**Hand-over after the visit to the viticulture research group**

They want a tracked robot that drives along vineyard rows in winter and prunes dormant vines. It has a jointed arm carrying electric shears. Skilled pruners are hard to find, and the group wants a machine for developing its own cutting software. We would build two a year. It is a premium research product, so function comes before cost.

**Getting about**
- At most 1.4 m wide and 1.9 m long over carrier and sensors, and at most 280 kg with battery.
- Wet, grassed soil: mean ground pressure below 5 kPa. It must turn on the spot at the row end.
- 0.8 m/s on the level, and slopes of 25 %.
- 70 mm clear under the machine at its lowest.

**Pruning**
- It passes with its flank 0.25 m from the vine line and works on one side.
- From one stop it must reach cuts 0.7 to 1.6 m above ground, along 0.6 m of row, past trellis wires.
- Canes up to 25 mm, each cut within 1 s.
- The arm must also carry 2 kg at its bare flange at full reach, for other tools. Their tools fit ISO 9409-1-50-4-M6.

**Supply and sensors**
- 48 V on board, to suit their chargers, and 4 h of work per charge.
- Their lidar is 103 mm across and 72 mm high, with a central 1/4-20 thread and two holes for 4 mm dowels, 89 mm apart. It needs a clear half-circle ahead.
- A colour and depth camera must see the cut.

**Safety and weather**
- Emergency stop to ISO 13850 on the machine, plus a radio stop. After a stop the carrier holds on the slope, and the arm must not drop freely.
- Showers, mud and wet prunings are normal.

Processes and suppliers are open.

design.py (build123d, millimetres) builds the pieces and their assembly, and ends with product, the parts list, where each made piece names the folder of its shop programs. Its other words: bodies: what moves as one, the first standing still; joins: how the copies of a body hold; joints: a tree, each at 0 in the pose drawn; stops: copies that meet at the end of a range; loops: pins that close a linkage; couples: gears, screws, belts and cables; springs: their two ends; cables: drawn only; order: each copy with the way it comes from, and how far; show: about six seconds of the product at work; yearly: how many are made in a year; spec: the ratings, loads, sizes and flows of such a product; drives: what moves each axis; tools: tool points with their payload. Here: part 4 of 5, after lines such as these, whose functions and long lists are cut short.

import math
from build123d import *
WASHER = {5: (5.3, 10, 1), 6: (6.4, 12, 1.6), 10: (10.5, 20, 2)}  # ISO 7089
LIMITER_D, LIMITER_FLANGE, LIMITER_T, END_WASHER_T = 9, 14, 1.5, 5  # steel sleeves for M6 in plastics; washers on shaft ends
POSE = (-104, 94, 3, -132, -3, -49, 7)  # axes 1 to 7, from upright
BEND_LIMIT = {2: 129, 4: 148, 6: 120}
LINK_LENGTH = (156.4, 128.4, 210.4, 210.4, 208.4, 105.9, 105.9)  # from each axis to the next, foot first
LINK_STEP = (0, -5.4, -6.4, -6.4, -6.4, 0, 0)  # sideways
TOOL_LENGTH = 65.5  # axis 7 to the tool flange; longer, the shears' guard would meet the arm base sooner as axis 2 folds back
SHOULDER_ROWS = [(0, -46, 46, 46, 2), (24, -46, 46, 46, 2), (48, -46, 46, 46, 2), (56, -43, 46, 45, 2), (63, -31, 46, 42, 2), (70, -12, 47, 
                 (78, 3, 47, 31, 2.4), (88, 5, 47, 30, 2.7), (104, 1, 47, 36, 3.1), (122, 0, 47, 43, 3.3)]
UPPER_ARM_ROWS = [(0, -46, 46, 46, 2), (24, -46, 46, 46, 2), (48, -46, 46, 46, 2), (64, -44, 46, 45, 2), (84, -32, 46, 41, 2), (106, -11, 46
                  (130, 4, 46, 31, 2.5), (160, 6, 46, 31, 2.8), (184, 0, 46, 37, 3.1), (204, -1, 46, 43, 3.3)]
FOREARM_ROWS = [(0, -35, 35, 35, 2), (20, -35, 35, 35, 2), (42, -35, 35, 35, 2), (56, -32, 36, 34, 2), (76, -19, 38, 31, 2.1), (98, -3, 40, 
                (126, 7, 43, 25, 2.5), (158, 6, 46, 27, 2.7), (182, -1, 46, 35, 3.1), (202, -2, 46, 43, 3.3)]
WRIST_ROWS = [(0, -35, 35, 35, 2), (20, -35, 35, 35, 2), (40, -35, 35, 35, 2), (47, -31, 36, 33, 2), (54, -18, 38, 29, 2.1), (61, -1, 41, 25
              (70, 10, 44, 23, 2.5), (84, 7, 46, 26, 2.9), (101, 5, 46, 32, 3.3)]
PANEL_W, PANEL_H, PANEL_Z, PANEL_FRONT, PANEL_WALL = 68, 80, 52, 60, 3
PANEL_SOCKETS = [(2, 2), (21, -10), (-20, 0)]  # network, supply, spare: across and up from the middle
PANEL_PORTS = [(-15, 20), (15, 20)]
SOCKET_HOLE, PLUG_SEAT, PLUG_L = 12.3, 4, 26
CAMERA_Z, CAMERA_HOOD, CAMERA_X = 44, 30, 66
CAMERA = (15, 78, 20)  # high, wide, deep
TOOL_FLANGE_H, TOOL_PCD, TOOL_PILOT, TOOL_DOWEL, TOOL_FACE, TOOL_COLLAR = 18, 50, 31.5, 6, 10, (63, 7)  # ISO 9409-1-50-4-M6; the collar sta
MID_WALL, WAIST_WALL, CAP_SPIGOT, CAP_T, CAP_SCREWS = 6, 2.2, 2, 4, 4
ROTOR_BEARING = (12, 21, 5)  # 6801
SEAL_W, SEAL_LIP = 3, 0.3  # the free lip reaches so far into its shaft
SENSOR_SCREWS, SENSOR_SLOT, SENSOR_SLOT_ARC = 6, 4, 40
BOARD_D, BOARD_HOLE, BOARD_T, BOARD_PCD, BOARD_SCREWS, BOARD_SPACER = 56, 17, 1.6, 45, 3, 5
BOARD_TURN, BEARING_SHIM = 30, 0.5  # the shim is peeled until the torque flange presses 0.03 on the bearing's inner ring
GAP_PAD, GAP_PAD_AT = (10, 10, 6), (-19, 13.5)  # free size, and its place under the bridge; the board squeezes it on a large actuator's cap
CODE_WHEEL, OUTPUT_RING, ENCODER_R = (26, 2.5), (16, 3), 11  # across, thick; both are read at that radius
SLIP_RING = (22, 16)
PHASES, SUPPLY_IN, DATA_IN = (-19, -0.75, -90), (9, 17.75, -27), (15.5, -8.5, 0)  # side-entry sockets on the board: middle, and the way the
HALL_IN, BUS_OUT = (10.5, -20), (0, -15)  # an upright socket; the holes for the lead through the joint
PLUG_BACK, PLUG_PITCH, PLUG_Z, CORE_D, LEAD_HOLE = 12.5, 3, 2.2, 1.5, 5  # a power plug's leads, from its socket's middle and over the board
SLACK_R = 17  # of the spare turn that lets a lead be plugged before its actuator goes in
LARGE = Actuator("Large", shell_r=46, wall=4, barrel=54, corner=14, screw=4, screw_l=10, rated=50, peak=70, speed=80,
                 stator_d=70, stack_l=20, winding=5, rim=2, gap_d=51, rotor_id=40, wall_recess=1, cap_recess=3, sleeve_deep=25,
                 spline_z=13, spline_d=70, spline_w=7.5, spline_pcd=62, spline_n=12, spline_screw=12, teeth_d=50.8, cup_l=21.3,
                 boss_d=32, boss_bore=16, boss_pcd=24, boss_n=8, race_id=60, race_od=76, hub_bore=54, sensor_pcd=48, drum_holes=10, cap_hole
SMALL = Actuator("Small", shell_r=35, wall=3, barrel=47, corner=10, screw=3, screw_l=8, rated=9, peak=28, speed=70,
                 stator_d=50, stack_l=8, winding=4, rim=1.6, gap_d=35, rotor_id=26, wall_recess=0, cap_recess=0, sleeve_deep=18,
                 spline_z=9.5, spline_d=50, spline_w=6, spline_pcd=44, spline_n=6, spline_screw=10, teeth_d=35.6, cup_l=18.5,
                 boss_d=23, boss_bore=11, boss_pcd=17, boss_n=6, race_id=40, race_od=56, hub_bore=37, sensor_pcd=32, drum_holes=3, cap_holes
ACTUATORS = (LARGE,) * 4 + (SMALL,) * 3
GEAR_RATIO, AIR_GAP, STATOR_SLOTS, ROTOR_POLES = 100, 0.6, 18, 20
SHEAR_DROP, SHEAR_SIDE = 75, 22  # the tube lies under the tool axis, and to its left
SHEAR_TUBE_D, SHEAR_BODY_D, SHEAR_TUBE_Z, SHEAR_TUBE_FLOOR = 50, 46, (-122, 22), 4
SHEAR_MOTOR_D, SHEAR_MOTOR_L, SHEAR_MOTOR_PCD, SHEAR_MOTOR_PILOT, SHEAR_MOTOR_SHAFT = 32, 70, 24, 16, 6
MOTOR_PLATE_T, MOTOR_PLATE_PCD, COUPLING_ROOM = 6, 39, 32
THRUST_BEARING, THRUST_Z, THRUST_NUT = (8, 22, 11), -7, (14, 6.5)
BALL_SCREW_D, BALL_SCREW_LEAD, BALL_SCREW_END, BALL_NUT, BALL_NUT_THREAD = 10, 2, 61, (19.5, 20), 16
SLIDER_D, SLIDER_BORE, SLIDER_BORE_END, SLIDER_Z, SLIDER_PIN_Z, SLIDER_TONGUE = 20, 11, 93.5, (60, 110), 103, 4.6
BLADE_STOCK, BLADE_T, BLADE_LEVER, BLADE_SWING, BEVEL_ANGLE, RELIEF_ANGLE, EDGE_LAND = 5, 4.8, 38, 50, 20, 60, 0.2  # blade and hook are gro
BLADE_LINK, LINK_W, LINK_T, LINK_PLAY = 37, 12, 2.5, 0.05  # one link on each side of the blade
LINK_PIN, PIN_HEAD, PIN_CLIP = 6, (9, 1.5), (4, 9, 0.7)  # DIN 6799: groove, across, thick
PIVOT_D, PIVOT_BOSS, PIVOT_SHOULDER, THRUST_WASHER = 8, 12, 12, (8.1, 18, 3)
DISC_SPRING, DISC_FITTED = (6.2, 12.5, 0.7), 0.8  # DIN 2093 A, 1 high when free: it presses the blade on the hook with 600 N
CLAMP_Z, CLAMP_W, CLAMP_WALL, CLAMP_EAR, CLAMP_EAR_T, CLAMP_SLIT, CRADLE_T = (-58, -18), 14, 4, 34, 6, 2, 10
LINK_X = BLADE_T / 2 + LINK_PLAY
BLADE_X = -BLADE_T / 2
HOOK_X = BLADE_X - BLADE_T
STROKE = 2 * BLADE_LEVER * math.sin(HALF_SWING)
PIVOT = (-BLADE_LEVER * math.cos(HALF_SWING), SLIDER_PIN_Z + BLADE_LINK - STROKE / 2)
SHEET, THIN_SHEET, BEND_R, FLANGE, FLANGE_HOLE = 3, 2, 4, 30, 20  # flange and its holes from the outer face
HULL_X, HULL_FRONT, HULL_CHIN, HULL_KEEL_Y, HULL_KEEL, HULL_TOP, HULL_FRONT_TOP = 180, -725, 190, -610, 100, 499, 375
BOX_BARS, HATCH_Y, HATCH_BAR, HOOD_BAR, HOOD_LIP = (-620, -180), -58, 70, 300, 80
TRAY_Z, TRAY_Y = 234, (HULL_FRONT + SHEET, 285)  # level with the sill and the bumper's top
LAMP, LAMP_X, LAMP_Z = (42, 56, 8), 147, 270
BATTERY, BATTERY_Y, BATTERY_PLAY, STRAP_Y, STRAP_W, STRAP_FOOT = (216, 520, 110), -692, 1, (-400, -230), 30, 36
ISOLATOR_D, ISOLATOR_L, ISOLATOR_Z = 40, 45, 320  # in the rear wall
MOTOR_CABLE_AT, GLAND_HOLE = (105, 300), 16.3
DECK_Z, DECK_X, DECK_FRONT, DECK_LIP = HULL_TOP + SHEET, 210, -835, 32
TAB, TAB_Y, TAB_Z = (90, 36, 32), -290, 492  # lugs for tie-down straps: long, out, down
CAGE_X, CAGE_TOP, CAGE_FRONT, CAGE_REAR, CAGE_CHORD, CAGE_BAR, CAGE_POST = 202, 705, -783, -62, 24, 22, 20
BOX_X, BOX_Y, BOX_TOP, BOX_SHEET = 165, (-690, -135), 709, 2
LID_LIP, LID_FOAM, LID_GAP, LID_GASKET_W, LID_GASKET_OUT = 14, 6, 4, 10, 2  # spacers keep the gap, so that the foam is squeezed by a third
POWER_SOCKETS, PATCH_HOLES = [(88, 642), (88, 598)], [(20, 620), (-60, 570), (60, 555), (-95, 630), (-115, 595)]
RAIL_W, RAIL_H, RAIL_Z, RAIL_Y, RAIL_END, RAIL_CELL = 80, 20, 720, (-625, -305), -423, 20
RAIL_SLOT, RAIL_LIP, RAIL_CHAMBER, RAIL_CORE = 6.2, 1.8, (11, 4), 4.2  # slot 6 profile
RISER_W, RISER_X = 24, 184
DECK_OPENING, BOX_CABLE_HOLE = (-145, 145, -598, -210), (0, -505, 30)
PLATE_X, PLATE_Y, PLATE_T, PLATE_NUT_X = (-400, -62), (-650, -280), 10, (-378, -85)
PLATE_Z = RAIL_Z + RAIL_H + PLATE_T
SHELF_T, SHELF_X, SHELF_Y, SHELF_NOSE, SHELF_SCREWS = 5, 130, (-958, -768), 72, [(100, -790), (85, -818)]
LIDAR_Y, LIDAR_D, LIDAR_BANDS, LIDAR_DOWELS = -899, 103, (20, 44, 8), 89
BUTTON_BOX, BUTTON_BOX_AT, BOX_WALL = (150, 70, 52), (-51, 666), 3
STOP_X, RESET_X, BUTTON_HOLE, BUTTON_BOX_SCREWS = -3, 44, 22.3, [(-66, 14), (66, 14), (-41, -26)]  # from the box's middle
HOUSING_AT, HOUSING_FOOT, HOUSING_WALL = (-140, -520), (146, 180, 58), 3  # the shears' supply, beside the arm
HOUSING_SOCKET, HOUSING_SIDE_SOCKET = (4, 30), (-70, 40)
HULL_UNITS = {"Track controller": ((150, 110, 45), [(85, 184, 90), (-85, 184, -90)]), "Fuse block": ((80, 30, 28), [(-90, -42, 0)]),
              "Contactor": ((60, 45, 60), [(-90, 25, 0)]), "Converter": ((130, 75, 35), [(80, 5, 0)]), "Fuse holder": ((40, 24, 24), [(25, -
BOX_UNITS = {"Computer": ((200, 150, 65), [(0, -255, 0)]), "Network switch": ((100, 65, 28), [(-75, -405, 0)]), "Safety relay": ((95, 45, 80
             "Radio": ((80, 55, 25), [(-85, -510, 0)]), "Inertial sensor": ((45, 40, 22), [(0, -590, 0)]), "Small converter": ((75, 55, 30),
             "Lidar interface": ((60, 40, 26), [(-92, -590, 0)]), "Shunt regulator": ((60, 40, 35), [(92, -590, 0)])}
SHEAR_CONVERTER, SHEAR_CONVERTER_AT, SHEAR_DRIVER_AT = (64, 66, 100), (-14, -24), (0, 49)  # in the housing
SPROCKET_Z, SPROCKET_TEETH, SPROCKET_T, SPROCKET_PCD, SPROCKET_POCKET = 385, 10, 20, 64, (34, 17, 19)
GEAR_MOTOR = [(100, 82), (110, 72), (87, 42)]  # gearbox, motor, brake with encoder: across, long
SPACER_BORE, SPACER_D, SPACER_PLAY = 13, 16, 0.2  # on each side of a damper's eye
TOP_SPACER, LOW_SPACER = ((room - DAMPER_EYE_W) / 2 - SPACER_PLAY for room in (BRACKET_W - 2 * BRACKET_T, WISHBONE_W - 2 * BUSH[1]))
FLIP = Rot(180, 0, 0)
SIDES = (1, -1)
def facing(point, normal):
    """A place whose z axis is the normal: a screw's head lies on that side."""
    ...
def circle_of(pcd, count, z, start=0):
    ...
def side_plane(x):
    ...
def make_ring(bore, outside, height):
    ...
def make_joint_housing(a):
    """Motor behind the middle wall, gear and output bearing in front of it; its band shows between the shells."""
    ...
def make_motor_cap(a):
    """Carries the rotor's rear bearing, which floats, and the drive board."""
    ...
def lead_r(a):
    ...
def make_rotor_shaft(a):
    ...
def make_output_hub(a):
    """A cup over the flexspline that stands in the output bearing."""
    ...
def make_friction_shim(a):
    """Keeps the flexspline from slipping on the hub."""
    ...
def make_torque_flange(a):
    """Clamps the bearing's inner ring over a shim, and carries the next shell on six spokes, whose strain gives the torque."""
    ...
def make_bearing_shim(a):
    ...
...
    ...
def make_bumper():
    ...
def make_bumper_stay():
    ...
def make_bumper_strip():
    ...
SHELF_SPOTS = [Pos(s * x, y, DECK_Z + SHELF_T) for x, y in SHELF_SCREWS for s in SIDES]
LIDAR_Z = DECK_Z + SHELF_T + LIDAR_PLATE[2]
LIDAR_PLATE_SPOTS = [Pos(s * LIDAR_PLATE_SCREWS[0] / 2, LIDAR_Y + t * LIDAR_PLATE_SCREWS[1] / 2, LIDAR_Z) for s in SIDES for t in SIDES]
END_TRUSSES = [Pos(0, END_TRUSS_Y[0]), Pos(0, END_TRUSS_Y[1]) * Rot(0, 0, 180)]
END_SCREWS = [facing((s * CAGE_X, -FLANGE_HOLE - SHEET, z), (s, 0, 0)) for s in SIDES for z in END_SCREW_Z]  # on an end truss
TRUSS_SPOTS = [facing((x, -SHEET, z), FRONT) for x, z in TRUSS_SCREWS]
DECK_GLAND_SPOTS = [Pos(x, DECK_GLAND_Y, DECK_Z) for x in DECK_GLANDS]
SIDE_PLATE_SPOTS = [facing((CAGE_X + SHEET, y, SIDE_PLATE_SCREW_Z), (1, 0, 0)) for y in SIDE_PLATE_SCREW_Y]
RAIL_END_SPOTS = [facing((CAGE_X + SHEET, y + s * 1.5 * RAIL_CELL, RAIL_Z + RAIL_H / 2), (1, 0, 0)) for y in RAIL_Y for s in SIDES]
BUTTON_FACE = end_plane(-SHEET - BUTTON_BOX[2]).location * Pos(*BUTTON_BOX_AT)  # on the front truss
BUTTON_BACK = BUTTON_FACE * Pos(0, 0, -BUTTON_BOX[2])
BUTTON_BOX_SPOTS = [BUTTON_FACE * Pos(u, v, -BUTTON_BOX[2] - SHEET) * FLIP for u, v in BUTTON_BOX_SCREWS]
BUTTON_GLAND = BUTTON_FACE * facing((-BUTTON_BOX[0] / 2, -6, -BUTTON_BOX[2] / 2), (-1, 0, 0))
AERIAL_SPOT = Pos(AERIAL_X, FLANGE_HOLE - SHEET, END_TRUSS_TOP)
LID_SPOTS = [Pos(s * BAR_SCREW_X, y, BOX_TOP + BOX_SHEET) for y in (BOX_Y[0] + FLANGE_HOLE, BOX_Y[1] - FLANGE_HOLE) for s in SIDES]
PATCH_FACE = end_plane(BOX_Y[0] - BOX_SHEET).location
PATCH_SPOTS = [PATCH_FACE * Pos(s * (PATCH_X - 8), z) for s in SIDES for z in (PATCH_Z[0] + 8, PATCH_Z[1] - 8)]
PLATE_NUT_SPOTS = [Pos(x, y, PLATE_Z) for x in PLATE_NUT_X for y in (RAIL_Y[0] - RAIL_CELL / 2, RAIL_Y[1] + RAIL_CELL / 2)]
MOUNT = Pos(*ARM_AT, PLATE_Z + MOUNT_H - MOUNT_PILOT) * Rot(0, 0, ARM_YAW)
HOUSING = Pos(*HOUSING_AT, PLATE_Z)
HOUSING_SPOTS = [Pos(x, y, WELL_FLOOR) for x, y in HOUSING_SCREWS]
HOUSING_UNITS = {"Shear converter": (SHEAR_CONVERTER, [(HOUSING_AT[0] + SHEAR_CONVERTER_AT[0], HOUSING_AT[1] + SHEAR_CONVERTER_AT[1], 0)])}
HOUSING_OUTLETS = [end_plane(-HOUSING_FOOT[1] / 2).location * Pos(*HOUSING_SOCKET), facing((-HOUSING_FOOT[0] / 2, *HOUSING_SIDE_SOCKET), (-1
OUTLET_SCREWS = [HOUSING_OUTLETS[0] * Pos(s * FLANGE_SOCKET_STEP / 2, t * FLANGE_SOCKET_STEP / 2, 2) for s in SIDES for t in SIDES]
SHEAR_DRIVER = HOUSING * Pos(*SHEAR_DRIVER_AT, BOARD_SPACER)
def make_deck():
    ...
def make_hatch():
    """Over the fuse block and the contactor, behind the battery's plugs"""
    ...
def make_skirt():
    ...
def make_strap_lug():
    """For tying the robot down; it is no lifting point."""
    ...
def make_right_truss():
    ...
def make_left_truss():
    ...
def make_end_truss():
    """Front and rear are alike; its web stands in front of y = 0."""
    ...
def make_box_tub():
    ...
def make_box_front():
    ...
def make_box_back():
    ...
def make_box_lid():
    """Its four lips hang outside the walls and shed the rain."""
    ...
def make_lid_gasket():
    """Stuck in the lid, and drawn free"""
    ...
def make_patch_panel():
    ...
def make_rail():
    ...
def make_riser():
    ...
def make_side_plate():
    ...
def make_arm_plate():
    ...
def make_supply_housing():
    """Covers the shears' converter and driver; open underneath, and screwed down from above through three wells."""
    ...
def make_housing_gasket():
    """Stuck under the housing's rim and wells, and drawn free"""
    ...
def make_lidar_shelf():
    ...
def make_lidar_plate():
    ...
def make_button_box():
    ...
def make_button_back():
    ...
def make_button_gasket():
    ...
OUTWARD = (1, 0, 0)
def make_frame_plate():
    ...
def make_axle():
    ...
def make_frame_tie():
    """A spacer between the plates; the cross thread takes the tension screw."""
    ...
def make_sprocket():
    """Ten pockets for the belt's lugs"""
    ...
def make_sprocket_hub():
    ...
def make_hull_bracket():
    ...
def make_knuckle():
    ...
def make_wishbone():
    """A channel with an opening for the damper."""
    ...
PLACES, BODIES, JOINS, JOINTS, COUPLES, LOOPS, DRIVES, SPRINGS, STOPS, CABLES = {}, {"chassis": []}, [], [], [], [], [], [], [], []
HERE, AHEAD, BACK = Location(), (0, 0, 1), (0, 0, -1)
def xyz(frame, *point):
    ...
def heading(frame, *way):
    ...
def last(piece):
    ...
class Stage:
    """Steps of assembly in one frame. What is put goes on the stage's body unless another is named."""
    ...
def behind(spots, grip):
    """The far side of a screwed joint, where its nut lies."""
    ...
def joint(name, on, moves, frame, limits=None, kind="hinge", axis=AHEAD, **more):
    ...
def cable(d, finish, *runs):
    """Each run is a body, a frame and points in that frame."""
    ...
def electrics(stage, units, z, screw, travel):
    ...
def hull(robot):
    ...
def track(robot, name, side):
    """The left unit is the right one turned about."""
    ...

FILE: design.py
def deck(robot):
    cage = robot.aside("cage")
    floor = cage.put("Deck")
    cage.put("Skirt", HERE, BELOW, 40, weld=floor)
    right, left = (cage.put(piece, HERE, TOP, 30, weld=floor) for piece in ("Right truss", "Left truss"))
    for side in SIDES:
        cage.put("Strap lug", Pos(side * (DECK_X + TAB[1] / 2) - TAB[1] / 2, TAB_Y, TAB_Z), (side, 0, 0), 30, weld=floor)
    cage.fit("Clinch nut M5", behind(SHELF_SPOTS, SHELF_T + SHEET), 10, press=floor)
    cage.fit("Clinch nut M5", behind(SIDE_PLATE_SPOTS, 2 * SHEET), 10, press=right)
    for side, truss in zip(SIDES, (right, left)):
        cage.fit("Clinch nut M5", behind([Pos(side * RISER_X, y, CAGE_TOP) for y in RAIL_Y], SHEET), 10, press=truss)
    cage.put("Lidar shelf", HERE, TOP, 30)
    cage.fit("Button screw M5x12", SHELF_SPOTS)
    lidar = cage.aside("lidar plate", Pos(0, LIDAR_Y, LIDAR_Z))
    lidar.fit("Dowel 4x12", [Pos(s * LIDAR_DOWELS / 2, 0, -8) for s in SIDES], press=lidar.put("Lidar plate"))
    cage.bring(lidar, TOP, 30)
    cage.fit("Button screw M5x20", LIDAR_PLATE_SPOTS)
    cage.step([cage.copy(piece, Pos(0, LIDAR_Y, LIDAR_Z + sum(LIDAR_BANDS[:k]))) for k, piece in enumerate(("Lidar base", "Lidar window", "Lidar cap"))], TOP, 30)
    cage.fit("Lidar screw", [Pos(0, LIDAR_Y, DECK_Z) * FLIP])
    for k, place in enumerate(END_TRUSSES):
        end = cage.aside(("front", "rear")[k] + " truss", place)
        web = end.put("End truss")
        end.fit("Clinch nut M5", behind(END_SCREWS, 2 * SHEET), 10, press=web)
        if k == 0:
            end.fit("Clinch nut M5", behind(TRUSS_SPOTS, SHEET), 10, press=web)
            end.fit("Button screw M5x8", TRUSS_SPOTS)
            end.bring(buttons(end), FRONT, 30)
            end.fit("Tapping screw 4.2x16", BUTTON_BOX_SPOTS)
        cage.bring(end, (0, 1, 0), (800, 80)[k])
        cage.fit("Button screw M5x10", [place * spot for spot in END_SCREWS])
    for spot in DECK_GLAND_SPOTS:
        cage.steer("Cable gland", spot, (0, 0, 20), (0, 60, 0), (0, 0, 210))
    cage.fit("Gland nut", behind(DECK_GLAND_SPOTS, SHEET), 15)
    cage.fit("Aerial", [END_TRUSSES[0] * AERIAL_SPOT])
    cage.steer("Lock nut M6", behind([END_TRUSSES[0] * AERIAL_SPOT], SHEET)[0], (0, 0, -20), (-60, 60, 0), (0, 0, 80))
    robot.bring(cage, TOP, 160)
    robot.put("Hatch", HERE, TOP, 50)
    robot.fit("Button screw M6x12", bar_screws(HATCH_BAR, DECK_Z))
    box = robot.aside("electronics box")
    tub = box.put("Box tub")
    for piece, place, spots in (("Box front", HERE, LID_SPOTS[:2] + PATCH_SPOTS), ("Box back", Pos(0, sum(BOX_Y)) * Rot(0, 0, 180), LID_SPOTS[:2])):
        end = box.aside(piece.lower(), place)
        end.fit("Clinch nut M5", behind(spots, 2 * BOX_SHEET), 10, press=end.put(piece, weld=tub))
        box.bring(end, heading(place, *FRONT), 40)
    box.fit("Clinch nut M5", behind([screw for _, _, screws in unit_places(BOX_UNITS, DECK_Z + BOX_SHEET) for screw in screws], SHEET + BOX_SHEET), 10, press=tub)
    box.put("Grommet", Pos(*BOX_CABLE_HOLE[:2], DECK_Z + BOX_SHEET), TOP, 230)
    panel = box.put("Patch panel", HERE, FRONT, 20)
    box.fit("Button screw M5x8", PATCH_SPOTS)
    box.fit("Power socket", [PATCH_FACE * Pos(*at) for at in POWER_SOCKETS], glue=panel)
    box.fit("Cable gland", [PATCH_FACE * Pos(*at) for at in PATCH_HOLES])
    box.fit("Gland nut", behind([PATCH_FACE * Pos(*at) for at in PATCH_HOLES], BOX_SHEET), 15)
    robot.bring(box, TOP, 230)
    robot.fit("Button screw M6x12", [spot for y in BOX_BARS for spot in bar_screws(y, DECK_Z + BOX_SHEET)])
    electrics(robot, BOX_UNITS, DECK_Z + BOX_SHEET, "Cap screw M5x8", 230)
    robot.fit("Lid spacer", [spot * Pos(0, 0, -BOX_SHEET) for spot in LID_SPOTS], 10)
    lid = robot.aside("lid")
    lid.put("Lid gasket", HERE, BELOW, 20, glue=lid.put("Box lid"))
    robot.bring(lid, TOP, 20)
    robot.fit("Button screw M5x12", [spot * Pos(0, 0, LID_GAP) for spot in LID_SPOTS])
    robot.fit("Riser", [Pos(s * RISER_X, y, CAGE_TOP) for s in SIDES for y in RAIL_Y])
    robot.fit("Rail", [Pos(0, y, RAIL_Z + RAIL_H / 2) for y in RAIL_Y])
    robot.fit("Button screw M5x40", [Pos(RISER_X, y, RAIL_Z + RAIL_H) for y in RAIL_Y], 50)
    robot.put("Side plate", HERE, OUTWARD, 20)
    robot.fit("Button screw M5x10", SIDE_PLATE_SPOTS + RAIL_END_SPOTS)
    for spot in PLATE_NUT_SPOTS[::-1]:
        robot.put("Slot nut", spot * Pos(0, 0, -PLATE_T - RAIL_LIP), (-1, 0, 0), spot.position.X - RAIL_END + 15)
    plate = robot.aside("arm plate")
    plate.put("Arm plate")
    electrics(plate, HOUSING_UNITS, PLATE_Z, "Cap screw M5x10", 30)
    plate.fit("Gap pad", [SHEAR_DRIVER * Pos(*GAP_PAD_AT, -BOARD_SPACER)], 10, glue=last("Arm plate"))
    drive_board(plate, SHEAR_DRIVER)
    cover = plate.aside("housing", HOUSING)
    cover.put("Housing gasket", HERE, BELOW, 20, glue=cover.put("Supply housing"))
    outlets = cover.fit("Flange socket", HOUSING_OUTLETS[:1]) + sockets(cover, "Socket", HOUSING_OUTLETS[1:], HOUSING_WALL)
    cover.fit("Cap screw M3x10", OUTLET_SCREWS)
    cover.fit("Lock nut M3", behind(OUTLET_SCREWS, HOUSING_WALL + 2), 12)
    for socket, spot in zip(outlets, HOUSING_OUTLETS):
        cover.fit("Plug", [spot * Pos(0, 0, PLUG_SEAT)], press=socket)  # held by a push-pull latch
    cover.fit("Short limiter", HOUSING_SPOTS, 80)
    robot.bring(plate, TOP, 30)
    robot.fit("Button screw M5x50", [Pos(-RISER_X, y, PLATE_Z) for y in RAIL_Y], 60)
    robot.fit("Washer M5", PLATE_NUT_SPOTS)
    robot.fit("Button screw M5x16", [spot * Pos(0, 0, WASHER[5][2]) for spot in PLATE_NUT_SPOTS])
    robot.bring(cover, TOP, 150)
    robot.fit("Button screw M6x20", [HOUSING * spot * Pos(0, 0, LIMITER_T) for spot in HOUSING_SPOTS], 90)


def sockets(stage, piece, spots, wall):
    names = stage.fit(piece, spots)
    stage.fit("Panel nut", behind(spots, wall), 12)
    return names


def buttons(truss):
    box = truss.aside("buttons")
    box.put("Button box")
    sockets(box, "Small gland", [BUTTON_GLAND], BOX_WALL)
    stop, reset = BUTTON_FACE * Pos(STOP_X, 4), BUTTON_FACE * Pos(RESET_X, 4)
    box.step([box.copy("Stop button", stop), box.copy("Stop button head", stop, "stop button")], FRONT, 30)
    box.fit("Reset button", [reset], 40)
    box.fit("Button nut", behind([stop, reset], BOX_WALL), 60)
    box.put("Stop contacts", stop, (0, 1, 0), 50)
    back = box.aside("back", BUTTON_BACK)
    back.put("Button gasket", Pos(0, 0, BOX_SHEET), AHEAD, 10, glue=back.put("Button back"))
    box.bring(back, (0, 1, 0), 20)
    joint("stop button", "chassis", "stop button", box.frame * stop, [0, 5], "slide", BACK, holds_by=["Stop button head-1", "Stop button-1"])
    return box


def drive_board(stage, face):
    """The board stands off on three spacers; face is its underside."""
    holes = [face * spot for spot in circle_of(BOARD_PCD, BOARD_SCREWS, 0)]
    stage.fit("Board spacer", [hole * Pos(0, 0, -BOARD_SPACER) for hole in holes], 10)
    board = stage.fit("Drive board", [face], 15)[0]
    stage.fit("Cap screw M2.5x12", [hole * Pos(0, 0, BOARD_T) for hole in holes], 15)
    return board


def board_face(a):
    return Pos(0, 0, a.board) * Rot(0, 0, BOARD_TURN) * FLIP


def actuator(number, frame, fixed, driven):
    """Builds one actuator aside. Its housing lies in the frame; its output is turned by the pose."""
    a, name = ACTUATORS[number - 1], f"axis {number}"
    unit, size, rotor = Stage(name, frame, fixed), a.name + " ", f"{name} rotor"
    turned = Rot(0, 0, POSE[number - 1] * (1 if number % 2 else -1))
    z = lambda height: Pos(0, 0, height)
    housing = unit.put(size + "housing")
    stack = unit.copy(size + "stator", z(a.stack - a.stack_l))
    unit.step([stack, unit.copy(size + "windings", z(a.stack - a.stack_l)), unit.copy(size + "windings", z(a.stack) * FLIP)], BACK, 40)
    JOINS.append([stack, housing, "glue"])

    spindle = unit.aside("rotor", body=rotor)
    shaft = spindle.put(size + "rotor shaft")
    magnets = spindle.put(size + "rotor", z(a.stack - a.stack_l - 2), BACK, 40, glue=shaft)
    for height, way in ((a.back, AHEAD), (a.cap_in - ROTOR_BEARING[2], BACK)):
        inner = spindle.copy("Rotor bearing inner ring", z(height))
        spindle.step([inner, spindle.copy("Rotor bearing outer ring", z(height), fixed)], way, 25)
        JOINS.extend([[inner, shaft, "press"]] + ([[last("Rotor bearing outer ring"), housing, "press"]] if way == AHEAD else []))
    unit.bring(spindle, BACK, 50)
    cap = unit.put(size + "motor cap", HERE, BACK, 20)
    unit.fit("Short lead bush" if a.cap_recess else "Lead bush", [Pos(-lead_r(a), 0, a.cap_out) * FLIP], 10, glue=cap)
    unit.fit("Cap screw M3x10", [spot * FLIP for spot in circle_of(a.cap_pcd, CAP_SCREWS, a.cap_out, 45)])
    unit.put(size + "circular spline", HERE, AHEAD, 35)
    unit.fit(f"Cap screw M3x{a.spline_screw}", circle_of(a.spline_pcd, a.spline_n, a.spline_z), 40)
    cam = unit.put(size + "wave generator", HERE, AHEAD, 35, rotor, glue=shaft)

    output = unit.aside("output", turned, driven)
    clamp = output.put(size + "flexspline clamp")
    tube = output.put(size + "cable tube", z(a.board - BOARD_T), BACK, 20, glue=clamp)
    cup = output.put(size + "flexspline", HERE, AHEAD, 40)
    output.put(size + "friction shim", z(a.boss), AHEAD, 10)
    hub = output.put(size + "output hub", HERE, AHEAD, 30)
    output.fit("Cap screw M3x14", circle_of(a.boss_pcd, a.boss_n, a.hub_face))
    inner = output.copy(size + "roller bearing inner ring", z(a.race))
    output.step([inner, output.copy(size + "roller bearing outer ring", z(a.race), fixed)], AHEAD, 30)
    JOINS.append([inner, hub, "press"])
    unit.bring(output, AHEAD, 80)
    nut = unit.put(size + "bearing nut", HERE, AHEAD, 20)
    unit.put(size + "bearing shim", z(a.race_top), AHEAD, 20, driven)
    unit.put(size + "seal", z(a.nose - SEAL_W), AHEAD, 20, press=nut)
    sensor = unit.put(size + "torque flange", turned, AHEAD, 20, driven)
    unit.fit(f"Sunk screw M{a.screw}x8", [turned * spot for spot in circle_of(a.sensor_pcd, SENSOR_SCREWS, a.front, 30)], body=driven)
    unit.put(size + "strain gauges", z(a.front), AHEAD, 10, driven, glue=sensor)

    unit.put("Motor encoder ring", z(a.cap_out - 0.5 - CODE_WHEEL[1]), BACK, 15, rotor, glue=shaft)
    unit.put("Output encoder ring", z(a.board - BOARD_T), BACK, 15, driven, glue=tube)
    if a is LARGE:
        unit.fit("Gap pad", [board_face(a) * Pos(*GAP_PAD_AT, -BOARD_SPACER)], 10, glue=cap)
    board = drive_board(unit, board_face(a))
    if number % 2:  # the endless axes
        rear = z(a.board - BOARD_T) * FLIP
        brushes, rings = unit.copy("Slip ring stator", rear), unit.copy("Slip ring rotor", rear, driven)
        unit.step([brushes, rings], BACK, 15)
        JOINS.extend([[brushes, board, "glue"], [rings, tube, "press"]])

    # The roll axes are endless; with the shears' outside cable on, the controller keeps them within half a turn each way
    limit, sense = BEND_LIMIT.get(number), (0, 0, 1 if number % 2 else -1)
    joint(name, fixed, driven, frame, limit and [-limit - POSE[number - 1], limit - POSE[number - 1]], axis=sense)
    joint(rotor, fixed, rotor, frame, axis=sense)
    COUPLES.append({"follows": rotor, "drive": name, "ratio": -GEAR_RATIO, "between": [cam, cup], "unit": True})
    DRIVES.append({"joint": name, "by": [stack, magnets], "rated": a.rated, "peak": a.peak, "speed": a.speed, "brake": False})
    return unit


LINKS = ("chassis", "shoulder", "upper arm", "elbow", "forearm", "wrist", "hand", "tool")
SHELLS = ("Shoulder shell", "Upper arm shell", "Elbow shell", "Forearm shell", "Wrist shell", "Hand shell")
FRAMES = [MOUNT]  # of each link, at the axis that turns it
for k, angle in enumerate(POSE):
    FRAMES.append(FRAMES[-1] * Pos(0, LINK_STEP[k], LINK_LENGTH[k]) * (Rot(0, angle, 0) if k % 2 else Rot(0, 0, angle)))
SHELL_FRAMES = [MOUNT] + [FRAMES[k] if k % 2 else FRAMES[k] * Pos(0, LINK_STEP[k], LINK_LENGTH[k]) * FLIP for k in range(1, 7)]
ACTUATOR_FRAMES = [FRAMES[k] * Pos(0, LINK_STEP[k], LINK_LENGTH[k]) * (Plane(origin=(0, 0, 0), x_dir=BACK, z_dir=FRONT).location if k % 2 else HERE) for k in range(7)]
SHEARS = FRAMES[7] * Pos(-SHEAR_DROP, -SHEAR_SIDE, TOOL_LENGTH)


def arm(robot):
    foot = robot.aside("arm base", MOUNT)
    foot.put("Arm mount")
    foot.put("Arm controller", HERE, TOP, 20)
    foot.fit("Cap screw M5x12", CONTROLLER_FEET)
    foot.put("Arm base", HERE, TOP, 100)
    foot.fit("Cap screw M6x25", MOUNT_UP_SCREWS, 40)
    panel = foot.aside("panel")
    body = panel.put("Connector panel")
    inlets = sockets(panel, "Socket", [PANEL_FACE * Pos(*at) for at in PANEL_SOCKETS], PANEL_WALL)
    panel.fit("Service port", [PANEL_FACE * Pos(*at) for at in PANEL_PORTS], glue=body)
    foot.bring(panel, FRONT, 30)
    foot.fit("Cap screw M4x16", PANEL_SCREWS)
    for at, socket in zip(PANEL_SOCKETS[:2], inlets):
        foot.fit("Plug", [PANEL_FACE * Pos(*at, PLUG_SEAT)], press=socket)  # held by a push-pull latch
    robot.bring(foot, TOP, 30)
    robot.fit("Cap screw M6x25", [MOUNT * spot for spot in MOUNT_DOWN_SCREWS], 40)
    held_by = [MOUNT * spot for spot in BASE_SCREWS]
    for number, a in enumerate(ACTUATORS, 1):
        frame, screw = ACTUATOR_FRAMES[number - 1], f"Shell screw M{a.screw}x{a.screw_l}"
        out = heading(frame, *AHEAD)
        robot.bring(actuator(number, frame, LINKS[number - 1], LINKS[number]), out, 60)
        robot.fit(screw, held_by, 12, LINKS[number - 1])
        if number < 7:
            place, (_, _, roll, bend) = SHELL_FRAMES[number], link_screws(number)
            robot.put(SHELLS[number - 1], place, out, 45, LINKS[number])
            near, far = (roll, bend) if number % 2 else (bend, roll)
            robot.fit(screw, [place * spot for spot in near], 12, LINKS[number])
            held_by = [place * spot for spot in far]
    tool = robot.aside("interface", FRAMES[7], "tool")
    tool.put("Interface shell")
    tool.put("Camera", Pos(CAMERA_X, 0, CAMERA_FRONT), AHEAD, 30)
    tool.fit("Shell screw M3x16", CAMERA_SCREWS, 20)
    face = tool.put("Tool flange", Pos(0, 0, TOOL_LENGTH), AHEAD, 20)
    tool.fit("Shell screw M3x8", TOOL_FLANGE_SCREWS, 12)
    tool.put("Dowel 6x16", Pos(TOOL_PCD / 2, 0, TOOL_LENGTH - 9), AHEAD, 20, press=face)
    robot.bring(tool, heading(FRAMES[7], *AHEAD), 45)
    robot.fit("Shell screw M3x8", [FRAMES[7] * spot for spot in shell_screws(SMALL, False)[1:]], 12, "tool")

def shears(robot):
    cutter, z = robot.aside("shears", SHEARS, "tool"), lambda height: Pos(0, 0, height)
    body = cutter.put("Shear body")
    inner, outer = cutter.copy("Thrust bearing inner ring", z(THRUST_Z), "ball screw"), cutter.copy("Thrust bearing outer ring", z(THRUST_Z))
    cutter.step([inner, outer], BACK, 40)
    slide = cutter.aside("slider", body="slider")
    slide.put("Slider")
    pin = side_plane(0).location * Pos(0, SLIDER_PIN_Z)
    flat = lambda x: side_plane(x).location * Pos(*PIVOT)
    blade, eyes = flat(BLADE_X) * Rot(0, 0, BLADE_SWING), [pin * Pos(0, along, LINK_X + LINK_T) for along in (0, BLADE_LINK)]
    slide.put("Blade link", pin * z(LINK_X), (1, 0, 0), 12, "blade link")
    slide.fit("Link pin", eyes, 15, "blade link")
    slide.put("Blade", blade, (-1, 0, 0), 12, "blade")
    slide.put("Blade link", pin * z(-LINK_X - LINK_T), (-1, 0, 0), 12, "blade link")
    for eye in eyes:
        slide.put("Pin clip", eye * z(-PIN_GRIP - PIN_CLIP[2]), (0, 1, 0), 12, "blade link")
    screw, nut = slide.copy("Ball screw", HERE, "ball screw"), slide.copy("Ball nut", z(SLIDER_Z[0]))
    slide.step([screw, nut], BACK, 12)
    cutter.bring(slide, AHEAD, 180)
    JOINS.extend([[outer, body, "press"], [inner, screw, "press"]])
    cutter.put("Thrust nut", z(THRUST_Z) * FLIP, BACK, 35, "ball screw")
    cutter.put("Retaining ring", HERE, BACK, 35)
    motor = cutter.aside("motor", z(MOTOR_FACE))
    case, shaft = motor.copy("Shear motor"), motor.copy("Shear motor shaft", HERE, "ball screw")
    motor.step([case, shaft])
    motor.put("Motor plate", z(-MOTOR_FACE), AHEAD, 25)
    motor.fit("Cap screw M3x12", circle_of(SHEAR_MOTOR_PCD, 4, MOTOR_PLATE_T + 2))
    coupling = motor.put("Coupling", z(MOTOR_PLATE_T + 4), AHEAD, 15, "ball screw", press=shaft)
    cutter.bring(motor, BACK, 30)
    cutter.fit("Cap screw M3x12", [spot * FLIP for spot in circle_of(MOTOR_PLATE_PCD, 4, MOTOR_FACE, 45)], 15)
    sleeve = cutter.aside("tube")
    sleeve.put("Shear tube")
    sleeve.fit("Tool gland", [TOOL_GLAND])
    sleeve.fit("Panel nut", behind([TOOL_GLAND], SHEAR_TUBE_FLOOR), 150)
    cutter.bring(sleeve, BACK, 150)
    cutter.fit("Cap screw M3x8", TUBE_SCREWS)
    cutter.put("Hook", flat(HOOK_X), AHEAD, 110)
    cutter.fit("Sunk screw M4x10", HOOK_SCREW_SPOTS)
    cutter.fit("Thrust washer", [flat(-BLADE_X)], 10)
    cutter.fit("Pivot screw", [flat(THRUST_WASHER[2] - BLADE_X - PIVOT_SHOULDER)])  # its shoulder ends inside the hook, so the nut takes up wear
    for piece, under in (("Disc spring", 0), ("Washer M6", DISC_FITTED), ("Lock nut M6", DISC_FITTED + WASHER[6][2])):
        cutter.fit(piece, [flat(HOOK_X - under) * FLIP], 15)
    cutter.put("Shear guard", HERE, (1, 0, 0), 30)
    cutter.fit("Cap screw M3x8", GUARD_SCREWS)

    wrist = Stage("wrist", SHEARS, "tool")
    wrist.steps = robot.steps
    cradle = wrist.put("Cradle", HERE, AHEAD, 80)
    spots = [Pos(SHEAR_DROP, SHEAR_SIDE) * spot for spot in circle_of(TOOL_PCD, 4, CRADLE_T, 45)]
    wrist.fit("Short limiter", spots)
    wrist.fit("Button screw M6x20", [spot * z(LIMITER_T) for spot in spots])
    wrist.bring(cutter, AHEAD, 160)
    wrist.fit("Cap screw M4x20", CLAMP_SCREWS)
    wrist.fit("Lock nut M4", behind(CLAMP_SCREWS, CLAMP_SLIT + 2 * CLAMP_EAR_T), 15)
    JOINS.append([cradle, "Shear tube-1", "clamp"])

    joint("cut", "tool", "slider", SHEARS * z(SLIDER_PIN_Z), [0, STROKE], "slide", BACK)
    joint("ball screw", "tool", "ball screw", SHEARS)
    joint("blade", "tool", "blade", SHEARS * flat(BLADE_X))
    joint("blade link", "slider", "blade link", SHEARS * pin)
    LOOPS.append({"between": ["blade link", "blade"], "at": xyz(SHEARS * blade, *TAIL, BLADE_T / 2), "axis": heading(SHEARS, 1, 0, 0)})
    COUPLES.append({"follows": "ball screw", "drive": "cut", "ratio": 360 / BALL_SCREW_LEAD, "between": [screw, nut], "unit": True})
    DRIVES.append({"joint": "cut", "by": [case, shaft], "rated": 1500, "peak": 2250, "speed": 43, "brake": False})


ROBOT = Stage("robot")
hull(ROBOT)
track(ROBOT, "right", 1)
track(ROBOT, "left", -1)
deck(ROBOT)
arm(ROBOT)
shears(ROBOT)


# ================================================================ cables
DARK, RED, GREY = "black rubber", "red plastic", "#b4b6b8 plastic"
BUS = (RED, DARK, GREY)  # 24 V, its return, and a screened data core
HULL_RUN, BOX_RUN = 385, 625  # the heights at which the leads cross over the units
UNITS = {**HULL_UNITS, **BOX_UNITS}


def terminal(name, along=0, copy=0):
    """Out of a unit's terminal strip and upward; along runs from -1 to 1."""
    length, width, height = UNITS[name][0]
    return [xyz(PLACES[name][copy], 0.25 * length * along, -width / 2 - out, height / 2 + up) for out, up in ((5, 0), (14, 3), (22, 16), (22, 40))]


def wire(d, finish, *points):
    cable(d, finish, ("chassis", HERE, points))


def cores(finishes, *runs, ends=((), (), ())):
    """Three cores that lie side by side along one way; each may go on alone along its end."""
    bodies, points = zip(*[(body, Vector(xyz(frame, *point))) for body, frame, line in runs for point in line])
    across, lines = Vector(1, 2, 3), [[], [], []]
    for k, (body, here) in enumerate(zip(bodies, points)):
        along = (points[min(k + 1, len(points) - 1)] - points[max(k - 1, 0)]).normalized()
        across = (across - along * across.dot(along)).normalized()
        for turn, line in zip((0, 120, 240), lines):
            line.append((body, HERE, [tuple(here + across.rotate(Axis((0, 0, 0), along), turn) * 0.58 * CORE_D)]))
    for finish, line, end in zip(finishes, lines, ends):
        cable(CORE_D, finish, *line, *end)


def coil(radius, start, stop, z0, z1):
    """Points round the z axis, from one angle and height to another."""
    count = math.ceil(abs(stop - start) / 45)
    return [xyz(Rot(0, 0, start + (stop - start) * k / count), radius, 0, z0 + (z1 - z0) * k / count) for k in range(count + 1)]


def into_socket(socket, pin=0, back=PLUG_BACK):
    u, v, looks = socket
    return [xyz(Pos(u, v, BOARD_T + PLUG_Z) * Rot(0, 0, looks), out, pin * PLUG_PITCH, 0) for out in (back, 0.6 * back, 0.3 * back)]


def upright(spot, *heights):
    """Points over a place on a drive board."""
    return [(*spot, BOARD_T + up) for up in heights]


def over(start, end, height):
    """From one terminal over the other units to the next."""
    return [*start, ((start[-1][0] + end[-1][0]) / 2, (start[-1][1] + end[-1][1]) / 2, height), *end[::-1]]


def through(spot, outside, inside):
    """Straight through a gland or socket, from outside."""
    return [xyz(spot, 0, 0, z) for z in (outside, 0, -inside)]


def hull_wiring():
    rear, top = BATTERY_REAR + 10, TRAY_Z + 0.7 * BATTERY[2]
    plus, minus = ([(x, rear, top), (x, rear + 16, top + 4), (x, rear + 30, top + 24)] for x in (-60, 60))
    studs = sorted([xyz(ISOLATOR, s * 10, 0, -ISOLATOR_L - out) for out in (10, 30)] for s in SIDES)
    wire(6, RED, *over(plus, terminal("Fuse block", -1), 345))
    wire(6, RED, *terminal("Fuse block", -0.5), (-85, -40, 345), (-30, 120, 335), *studs[0][::-1])
    wire(6, RED, *studs[1], (0, 120, 345), (-70, 20, 345), *terminal("Contactor", -1)[::-1])
    wire(4, RED, *over(terminal("Contactor", -0.5), terminal("Fuse block", 1), 330))
    wire(4, RED, *over(terminal("Fuse block"), terminal("Converter", -1), 350))
    wire(4, DARK, *over(minus, terminal("Converter", -0.5), 350))
    wire(3, RED, *over(terminal("Contactor", 0.7), terminal("Fuse holder", -1), 325))
    wire(4, GREY, *over(terminal("Converter", 0.5), terminal("Fuse holder", -1, 1), 320))
    for finish, up, end in ((RED, 4, terminal("Fuse block", -0.75)), (DARK, -4, minus)):  # from the charge socket
        wire(4, finish, xyz(CHARGE_SOCKET, 0, up, -25), xyz(CHARGE_SOCKET, 4, up, -36), xyz(CHARGE_SOCKET, 24, up, -42), (142, -230, 325 + up), (110, -140, 355 + up), *end[::-1])
    for k, (name, side) in enumerate((("right", 1), ("left", -1))):
        wire(6, RED, *over(terminal("Contactor", 1), terminal("Track controller", -side, k), 340 + 10 * k))
        wire(6, DARK, *over(minus, terminal("Track controller", -0.5 * side, k), HULL_RUN - 10 * k))
        y, z = MOTOR_CABLE_AT
        outside = [(side * x, y, z) for x in (HULL_X - 16, HULL_X, HULL_X + 28)] + [(side * 250, y - 5, z - 4), (side * 285, y - 40, z + 14)]
        cable(9, DARK, ("chassis", HERE, [terminal("Track controller", 0.6 * side, k)[0], *[(side * x, y + back, z + up) for x, back, up in ((158, 89, -23), (151, 67, 4), (136, 36, 7), (145, 10, 2))]] + outside),
              (f"{name} track frame", HERE, [(side * 290, 0.7 * r * GEAR_MOTOR[1][0] / 2, SPROCKET_Z - 0.7 * r * GEAR_MOTOR[1][0] / 2) for r in (1.3, 1)]))
    risers = [(5, RED, ("Fuse block", 0.5), ("Small converter", -1)), (5, DARK, ("Converter", 0), ("Small converter", -0.4)), (5, GREY, ("Fuse holder", 1, 1), ("Safety relay", -1)),
              (4, GREY, ("Contactor", 0), ("Safety relay", -0.5)), (4, DARK, ("Track controller", 0.1, 0), ("Computer", -1))]
    for k, ((d, finish, below, above), spot) in enumerate(zip(risers, circle_of(BOX_CABLE_HOLE[2] - 12, len(risers), 0))):
        x, y, _ = xyz(Pos(*BOX_CABLE_HOLE[:2]) * spot, 0, 0, 0)
        start = terminal(*below)
        wire(d, finish, *start, (0.6 * start[-1][0], start[-1][1] - 50, HULL_RUN - 20 + 8 * k), (x, y + 70, HULL_RUN + 30 + 5 * k),
             *over([(x, y, DECK_Z + up) for up in (-25, 0, 45)], terminal(*above), BOX_RUN - 8 * k))


def box_wiring():
    """Inside the box"""
    for k, (a, b) in enumerate([(("Small converter", 0.2), ("Computer", 1)), (("Small converter", 0.6), ("Network switch", 1)), (("Small converter", 1), ("Radio", 1)),
                                (("Computer", -0.3), ("Network switch", 0.4)), (("Computer", 0.1), ("Inertial sensor", 0)), (("Computer", 0.5), ("Radio", 0)),
                                (("Radio", -0.5), ("Safety relay", 0)), (("Lidar interface", 0), ("Network switch", -0.4)), (("Small converter", 0.4), ("Lidar interface", 1)),
                                (("Safety relay", 1), ("Shunt regulator", -1))]):
        wire(4, GREY if 2 < k < 8 else RED, *over(terminal(*a), terminal(*b), BOX_RUN + 6 * k))
    for at, source in zip(POWER_SOCKETS, (("Shunt regulator", 1), ("Small converter", 0))):
        wire(4, RED, *over([xyz(PATCH_FACE, *at, z) for z in (-10, -25, -45)], terminal(*source), at[1]))
    mast = END_TRUSSES[0] * AERIAL_SPOT
    wire(2.5, DARK, xyz(mast, 0, 0, -12), xyz(mast, 0, 0, -24), (140, -735, 650), (60, -740, 625), *into_box(0, ("Radio", -1), 3))


def into_box(gland, unit, aside=0):
    return over(through(PATCH_FACE * Pos(*PATCH_HOLES[gland]) * Pos(aside, 0), 24, 30), terminal(*unit), max(PATCH_HOLES[gland][1], BOX_RUN - 25))


def plugged(spot):
    """Out of the plug on a socket."""
    return [xyz(spot, 0, 0, PLUG_SEAT + PLUG_L + out) for out in (0, 12)]


def front_wiring():
    network, supply = (MOUNT * PANEL_FACE * Pos(*at) for at in PANEL_SOCKETS[:2])
    outlets = [[xyz(PATCH_FACE, *at, z) for z in (24, 8)] for at in POWER_SOCKETS]
    wire(7, "#f2542d plastic", *plugged(network), (-312, -598, 818), (-326, -645, 786), (-321, -688, 747), (-297, -705, 700), (-240, -712, 674), (-212, -708, 690), (-199, -701, 718),
         (-165, -706, 731), (-130, -722, 690), (-104, -736, 647), *into_box(3, ("Network switch", -1)))
    wire(4, "#c8283c plastic", *plugged(supply), (-268, -610, 792), (-240, -672, 760), (-224, -690, 711), (-238, -696, 654), (-256, -695, 629), (-274, -703, 634), (-270, -716, 660), (-215, -716, 712),
         (-150, -712, 716), (-40, -712, 690), (60, -730, 655), *outlets[0])
    inlet, (stop_way, shears_way, lamps_way) = HOUSING * HOUSING_OUTLETS[0], DECK_GLAND_SPOTS
    wire(4, DARK, *plugged(inlet * Pos(-2, 0)), (-160, -672, 770), (-230, -674, 761), (-318, -673, 773), (-366, -673, 778), (-411, -673, 764), (-427, -674, 738), (-409, -675, 722),
         (-354, -676, 718), (-300, -678, 728), (-230, -684, 738), (-150, -692, 737), (-80, -706, 716), (-30, -713, 680), (6, -733, 645), *into_box(0, ("Computer", 0.8), -2.5))
    minus = [(60, BATTERY_REAR + y, TRAY_Z + 0.7 * BATTERY[2] + z) for y, z in ((10, 0), (26, 4), (40, 24), (20, 55))]
    for finish, aside, way, source in (("#c8283c plastic", -1.7, [(-120, -674, 760), (-71, -690, 731), (-12, -707, 704)], [*terminal("Fuse holder", 1), (35, -140, 362)]),
                                       (DARK, 1.7, [(-112, -672, 769), (-56, -686, 756), (-18, -699, 728), (14, -709, 699)], minus)):  # the shears' supply
        x = shears_way.position.X + aside
        wire(3, finish, *plugged(inlet * Pos(1.5, aside)), *way, (x + 4 * aside, -740, 640), *through(shears_way * Pos(aside, 0), 45, 20), (x, -712, 440), (x + 20, -640, 405),
             (x + 30, -260, 380), *source[::-1])
    stop, gland = END_TRUSSES[0] * BUTTON_FACE, END_TRUSSES[0] * BUTTON_GLAND
    wire(6, GREY, xyz(stop, STOP_X - 15, -2, -30), xyz(gland, 0, 0, -32), *through(gland, 22, 14)[::-1], xyz(gland, 0, 0, 30), (-178, -790, 642), (-166, -793, 607), (-138, -802, 580), (-131, -820, 556), (-140, -850, 521), (-145, -852, 468),
         (-139, -830, 391), (-114, -800, 325), (-72, -780, 299), (-47, -778, 330), (-62, -778, 400), (-72, -752, 432), *through(stop_way, 30, 30)[::-1], (-65, -735, 556), *into_box(1, ("Safety relay", 0.5)))
    wire(5, "#55585c plastic", *into_box(4, ("Computer", -0.7))[::-1], (-120, -758, 610), (-137, -790, 598), (-146, -808, 574), (-141, -828, 550), (-149, -854, 518), (-153, -854, 466),
         (-147, -832, 388), (-121, -802, 319), (-84, -784, 293), (-66, -786, 320), (-84, -780, 398), (-88, -752, 428), (-90, -700, 422), (-95, -400, 395), (-110, 40, 375),
         *terminal("Track controller", -0.1, 1)[::-1])
    for finish, v in ((RED, 8), (DARK, 0)):
        wire(2, finish, xyz(stop, STOP_X + 15, v, -40), xyz(stop, RESET_X - 14, v, -40), xyz(stop, RESET_X, v, -30))
    wire(6, DARK, (0, LIDAR_Y + LIDAR_D / 2, LIDAR_Z + 10), (10, -832, 533), (45, -830, 532), (100, -832, 522), (128, -818, 522), (126, -796, 530), (100, -790, 545), (66, -775, 555), *into_box(2, ("Lidar interface", -1)))
    for side in SIDES:
        wire(3, RED, *[(side * LAMP_X, HULL_FRONT + y, LAMP_Z + z) for y, z in ((10, 0), (22, 4), (26, 40))], (side * 135, -702, 400), (side * 45 + 65, -722, 448),
             *through(lamps_way * Pos(1.7 * side, 0), 45, 20)[::-1], (90 + side, -733, 584), *outlets[1])


def shear_wiring():
    (x, y), (_, wide, high) = SHEAR_CONVERTER_AT, SHEAR_CONVERTER
    strip_at = lambda along: [(x + along, y - wide / 2 - out, high / 2 - down) for out, down in ((5, 0), (11, 2))]
    inlet, outlet = (HOUSING_SOCKET[0], 10 - HOUSING_FOOT[1] / 2, HOUSING_SOCKET[1]), (10 - HOUSING_FOOT[0] / 2, *HOUSING_SIDE_SOCKET)
    inside = [(3, RED, [inlet, (0, -75, 33), (-10, -73, 42), *strip_at(0)[::-1]], []),
              (3, RED, strip_at(14) + [(22, -66, 40), (44, -36, 32), (46, 20, 22)], [(40, -2, 8), *into_socket(SUPPLY_IN)]),
              (3, GREY, [inlet, (12, -73, 28), (36, -62, 22), (42, -20, 20), (40, 20, 14)], [(32, -10, 5), *into_socket(DATA_IN, back=PLUG_BACK / 2)]),
              (4, DARK, [outlet, (-57, -67, 40), (-54, -54, 38), (-56, -20, 32), (-56, 8, 24), (-42, 18, 15)], [(-22, -24, 5), *into_socket(PHASES)]),
              (2, GREY, [outlet, (-55, -66, 45), (-52, -20, 42), (-52, 12, 36), (-20, 24, 30)], [(5, -21, 16), *upright(HALL_IN, 9, 3)])]
    for d, finish, in_housing, on_board in inside:
        cable(d, finish, ("chassis", HOUSING, in_housing), ("chassis", SHEAR_DRIVER, on_board))
    cable(5.5, DARK, ("chassis", HERE, plugged(HOUSING * HOUSING_OUTLETS[1]) + [(-320, -596, 794), (-400, -594, 799), (-432, -570, 838), (-392, -545, 868), (-325, -532, 878), (-281, -507, 902)]),
          ("shoulder", HERE, [(-269, -482, 950), (-273, -495, 1000), (-284, -505, 1020), (-302, -515, 1020), (-312, -522, 995), (-318, -532, 932), (-350, -526, 884), (-390, -522, 920)]),
          ("upper arm", HERE, [(-392, -540, 970), (-355, -590, 985), (-305, -620, 996), (-280, -645, 1042), (-280, -665, 1103), (-290, -688, 1155)]),
          ("elbow", HERE, [(-298, -715, 1165), (-292, -740, 1122), (-288, -768, 1068), (-283, -820, 1025), (-281, -885, 992), (-310, -918, 980), (-345, -942, 1012)]),
          ("forearm", HERE, [(-388, -932, 1060), (-417, -900, 1100), (-412, -864, 1132), (-384, -850, 1138), (-350, -828, 1114), (-345, -798, 1096), (-356, -767, 1090), (-376, -745, 1093)]),
          ("forearm", facing((-394, -752, 1106), (0, 3, 4)), coil(17, 360, 2340, 0, 45)),  # a coiled length, which gives the wrist its 600 of slack
          ("tool", SHEARS, [(-8, 0, SHEAR_TUBE_Z[0] - 45), (0, 0, SHEAR_TUBE_Z[0] - 20), (0, 0, SHEAR_TUBE_Z[0] - 8), (0, 0, MOTOR_FACE - SHEAR_MOTOR_L)]))
    for link, row in ((1, SHOULDER_ROWS[6]), (3, UPPER_ARM_ROWS[5]), (4, FOREARM_ROWS[6])):  # cable ties
        z, y0, y1, half, full = row
        band = section(z, y0 - 2.2, y1 + 2.2, half + 2.2, full).edge()
        cable(2.5, DARK, (LINKS[link], SHELL_FRAMES[link], [tuple(band @ (k / 16)) for k in (*range(16), 15.9)]))


def motor_leads(a, body, face):
    """Out through the cap and round the board's edge: three phases, and one lead for the Hall sensors and the thermistor."""
    edge, hole, vent = BOARD_D / 2 + 1.5, Rot(0, 0, BOARD_TURN - 180), Rot(0, 0, -60)
    depths = [a.board - z for z in (a.coil_end, (a.coil_end + a.cap_out + 1) / 2, a.cap_out + 1, a.cap_out - 0.8)]
    for pin in (-1, 0, 1):
        plug = into_socket(PHASES, pin)
        x, y = plug[0][0], -math.sqrt(edge ** 2 - plug[0][0] ** 2)
        cable(CORE_D, RED, (body, face, [xyz(hole, lead_r(a) - 0.9 + 1.3 * abs(pin), 0.8 * pin, z) for z in depths]
                            + [(x, y + 2.5, -2.6), (x, y - 0.4, BOARD_T / 2), (x, y + 2.2, BOARD_T + PLUG_Z), *plug]))
    cable(CORE_D, GREY, (body, face, [xyz(vent, lead_r(a), 0, z) for z in depths] + [xyz(vent, r, 0, z) for r, z in ((edge - 1, -2.4), (edge + 0.4, 2), (edge - 0.5, 7.5), (edge - 3.5, 9))]
                         + upright(HALL_IN, 6, 3)))


def arm_wiring():
    """From board to board: 24 V, CAN FD and the camera's pair. Each length is threaded bare through a cable tube, soldered there, and plugged to the next board"""
    rows = (SHOULDER_ROWS, UPPER_ARM_ROWS, UPPER_ARM_ROWS, FOREARM_ROWS, WRIST_ROWS, WRIST_ROWS)
    strip_at = (-ARM_CONTROLLER[1] / 2 - 5, ARM_CONTROLLER[2] / 2)
    for u, v in PANEL_SOCKETS + PANEL_PORTS:
        cable(4, DARK, ("chassis", MOUNT, [(u, 9 - PANEL_FRONT, PANEL_Z + v), (0.6 * u, -43, PANEL_Z + 0.7 * v - 2), (0.35 * u, strip_at[0], strip_at[1] + v / 6)]))
    arriving = [("chassis", MOUNT, [(9, *strip_at), (15, -30, 50), (15, -29, 74), (9, -23, 96)])]
    for number, a in enumerate(ACTUATORS, 1):
        frame, fixed, driven, top = ACTUATOR_FRAMES[number - 1], LINKS[number - 1], LINKS[number], a.board - BOARD_T
        face, (u, v) = frame * board_face(a), BUS_OUT
        gauges = (driven, frame * Rot(0, 0, BOARD_TURN), [(a.slot_r, 0, a.front + 0.3), (a.slot_r - 8, 0, a.front + 1.5), (6, 0, a.front + 1.5), (2.6, 0, a.boss + 5),
                                                          *[(2.3, 0, z) for z in (a.boss + 2, a.boss - 4, a.floor, top + 12, top + 6)]])
        if number % 2:  # down the neck and round the slip ring
            approach, power, data = coil(SLACK_R, 130, 290, 14, 13) + [(17, -12, 12)], [(24.5, -3, 11), (26.5, 5, 7)], [(24.5, -11, 9), (25, -8.8, 5)]
            stator = [(u, -SLIP_RING[0] / 2, 9), (u, v + 1, 7.5), *upright(BUS_OUT, 3, 0)]
            cores(BUS, (fixed, face, stator))
            cable(1, RED, (fixed, face, [(x + 2.3, y, z) for x, y, z in stator]))
            cable(1, RED, gauges)
            leaving = (driven, frame, [(0, 0, top + 6)])
        else:  # in from the neck, flat over the board
            approach, power, data = [(32, 9, 5)], [], [(28, 2, 5.5), (26, -6, 4.5)]
            bow = upright(BUS_OUT, 0, 3) + [(u, 0.75 * v, 8.5), (u, 0.25 * v, 8.5), (u, 0, 4), (u, 0, -5)]
            cable(1, RED, gauges, (fixed, face, [(x + 2.3, y, z) for x, y, z in bow[-2::-1]]))
            leaving = (fixed, face, bow)
        ends = [power + into_socket(SUPPLY_IN, pin) for pin in (-0.5, 0.5)] + [data + into_socket(DATA_IN, back=PLUG_BACK / 2)]
        cores(BUS, *arriving, (fixed, face, approach), ends=[[(fixed, face, end)] for end in ends])
        motor_leads(a, fixed, face)
        arriving = [leaving, (driven, frame, [(0, 0, z) for z in (a.back, a.spline_z, a.boss - 3, a.boss + 3)])]
        if number < 7:
            neck = [(0, (y0 + y1) / 2 + 3 * (z > 70), z) for z, y0, y1, *_ in rows[number - 1][4:-1]]
            bend, barrel = (ACTUATORS[number] if number % 2 else a), barrel_frame(number).location
            neck = [p for p in neck if p[2] < LINK_LENGTH[number] - bend.shell_r - 10]
            if number % 2:  # a spare turn, then up the neck
                spare = [(2, 0, a.front + 3.5), *coil(SLACK_R, 30, 360, a.front + 4, a.front + 6), (9, 12, a.front + 10)]
                arriving.append((driven, SHELL_FRAMES[number], [*spare, *neck, xyz(barrel, bend.shell_r + 3, 5, -2 - bend.board)]))
            else:  # over the torque flange
                past = [xyz(barrel, x, 0, bend.front + up) for x, up in ((6, 3), (18, 3.5), (bend.shell_r - 4, 2), (bend.shell_r + 4, -4))]
                arriving.append((driven, SHELL_FRAMES[number], past + neck[::-1]))
    cores(BUS, *arriving, ("tool", FRAMES[7], [(x, 0, CAMERA_Z - 2) for x in (9, 35, CAMERA_X - CAMERA[0] / 2)]))


hull_wiring()
box_wiring()
front_wiring()
shear_wiring()
arm_wiring()

def copies(name, piece):
    return [place * piece for place in PLACES[name]]


if __name__ == "__main__":
    assembly = Compound(children=[
        *copies("Hull side", make_hull_side()),  # Hull side
        *copies("Hull socket side", make_hull_socket_side()),  # Hull socket side
        *copies("Socket plate", make_socket_plate()),  # Socket plate
        *copies("Hull belly", make_hull_belly()),  # Hull belly
        *copies("Hull front", make_hull_front()),  # Hull front
        *copies("Tray", make_tray()),  # Tray
        *copies("Cross bar", make_cross_bar()),  # Cross bar
        *copies("Battery door", make_battery_door()),  # Battery door
        *copies("Bumper", make_bumper()),  # Bumper
        *copies("Bumper stay", make_bumper_stay()),  # Bumper stay
        *copies("Hull bracket", make_hull_bracket()),  # Hull bracket
        *copies("Knuckle", make_knuckle()),  # Knuckle
        *copies("Wishbone", make_wishbone()),  # Wishbone
        *copies("Frame plate", make_frame_plate()),  # Frame plate
        *copies("Top spacer", make_ring(SPACER_BORE, SPACER_D, TOP_SPACER)),  # Top spacer
        *copies("Low spacer", make_ring(SPACER_BORE, SPACER_D, LOW_SPACER)),  # Low spacer
        *copies("Deck", make_deck()),  # Deck
        *copies("Hatch", make_hatch()),  # Hatch
        *copies("Skirt", make_skirt()),  # Skirt
        *copies("Strap lug", make_strap_lug()),  # Strap lug
        *copies("Right truss", make_right_truss()),  # Right truss
        *copies("Left truss", make_left_truss()),  # Left truss
        *copies("End truss", make_end_truss()),  # End truss
        *copies("Rear hood", make_rear_hood()),  # Rear hood
        *copies("Box tub", make_box_tub()),  # Box tub
        *copies("Box front", make_box_front()),  # Box front
        *copies("Box back", make_box_back()),  # Box back
        *copies("Box lid", make_box_lid()),  # Box lid
        *copies("Lid gasket", make_lid_gasket()),  # Lid gasket
        *copies("Patch panel", make_patch_panel()),  # Patch panel
        *copies("Lidar shelf", make_lidar_shelf()),  # Lidar shelf
        *copies("Battery strap", make_battery_strap()),  # Battery strap
        *copies("Battery guide", make_battery_guide()),  # Battery guide
        *copies("Bumper strip", make_bumper_strip()),  # Bumper strip
        *copies("Side plate", make_side_plate()),  # Side plate
        *copies("Riser", make_riser()),  # Riser
        *copies("Arm plate", make_arm_plate()),  # Arm plate
        *copies("Lidar plate", make_lidar_plate()),  # Lidar plate
        *copies("Rail", make_rail()),  # Rail
        *copies("Button box", make_button_box()),  # Button box
        *copies("Button back", make_button_back()),  # Button back
        *copies("Button gasket", make_button_gasket()),  # Button gasket
        *copies("Supply housing", make_supply_housing()),  # Supply housing
        *copies("Housing gasket", make_housing_gasket()),  # Housing gasket
        *copies("Cradle", make_cradle()),  # Cradle
        *copies("Shear guard", make_shear_guard()),  # Shear guard
        *copies("Axle", make_axle()),  # Axle
        *copies("Frame tie", make_frame_tie()),  # Frame tie
        *copies("Sprocket hub", make_sprocket_hub()),  # Sprocket hub
        *copies("Sprocket", make_sprocket()),  # Sprocket
        *copies("Arm mount", make_arm_mount()),  # Arm mount
        *copies("Arm base", make_arm_base()),  # Arm base
        *copies("Connector panel", make_connector_panel()),  # Connector panel

        *copies("Shoulder shell", make_shoulder_shell()),  # Shoulder shell
        *copies("Upper arm shell", make_upper_arm_shell()),  # Upper arm shell
        *copies("Elbow shell", make_elbow_shell()),  # Elbow shell
        *copies("Forearm shell", make_forearm_shell()),  # Forearm shell
        *copies("Wrist shell", make_wrist_shell()),  # Wrist shell
        *copies("Hand shell", make_hand_shell()),  # Hand shell
        *copies("Interface shell", make_interface_shell()),  # Interface shell
        *copies("Tool flange", make_tool_flange()),  # Tool flange
        *copies("Drive board", make_drive_board()),  # Drive board
        *copies("Large housing", make_joint_housing(LARGE)),  # Large housing
        *copies("Large bearing nut", make_bearing_nut(LARGE)),  # Large bearing nut
        *copies("Large motor cap", make_motor_cap(LARGE)),  # Large motor cap
        *copies("Large cable tube", make_cable_tube(LARGE)),  # Large cable tube
        *copies("Large rotor shaft", make_rotor_shaft(LARGE)),  # Large rotor shaft
        *copies("Large output hub", make_output_hub(LARGE)),  # Large output hub
        *copies("Large torque flange", make_torque_flange(LARGE)),  # Large torque flange
        *copies("Large flexspline clamp", make_flexspline_clamp(LARGE)),  # Large flexspline clamp
        *copies("Large friction shim", make_friction_shim(LARGE)),  # Large friction shim
        *copies("Large bearing shim", make_bearing_shim(LARGE)),  # Large bearing shim
        *copies("Large stator", make_stator_stack(LARGE)),  # Large stator
        *copies("Large windings", make_stator_windings(LARGE)),  # Large windings
        *copies("Large rotor", make_motor_rotor(LARGE)),  # Large rotor
        *copies("Large circular spline", make_circular_spline(LARGE)),  # Large circular spline
        *copies("Large flexspline", make_flexspline(LARGE)),  # Large flexspline
        *copies("Large wave generator", make_wave_generator(LARGE)),  # Large wave generator
        *copies("Large roller bearing outer ring", make_roller_ring(LARGE, True)),  # Large roller bearing outer ring
        *copies("Large roller bearing inner ring", make_roller_ring(LARGE, False)),  # Large roller bearing inner ring
        *copies("Large seal", make_output_seal(LARGE)),  # Large seal
        *copies("Large strain gauges", make_strain_gauges(LARGE)),  # Large strain gauges
        *copies("Small housing", make_joint_housing(SMALL)),  # Small housing
        *copies("Small bearing nut", make_bearing_nut(SMALL)),  # Small bearing nut
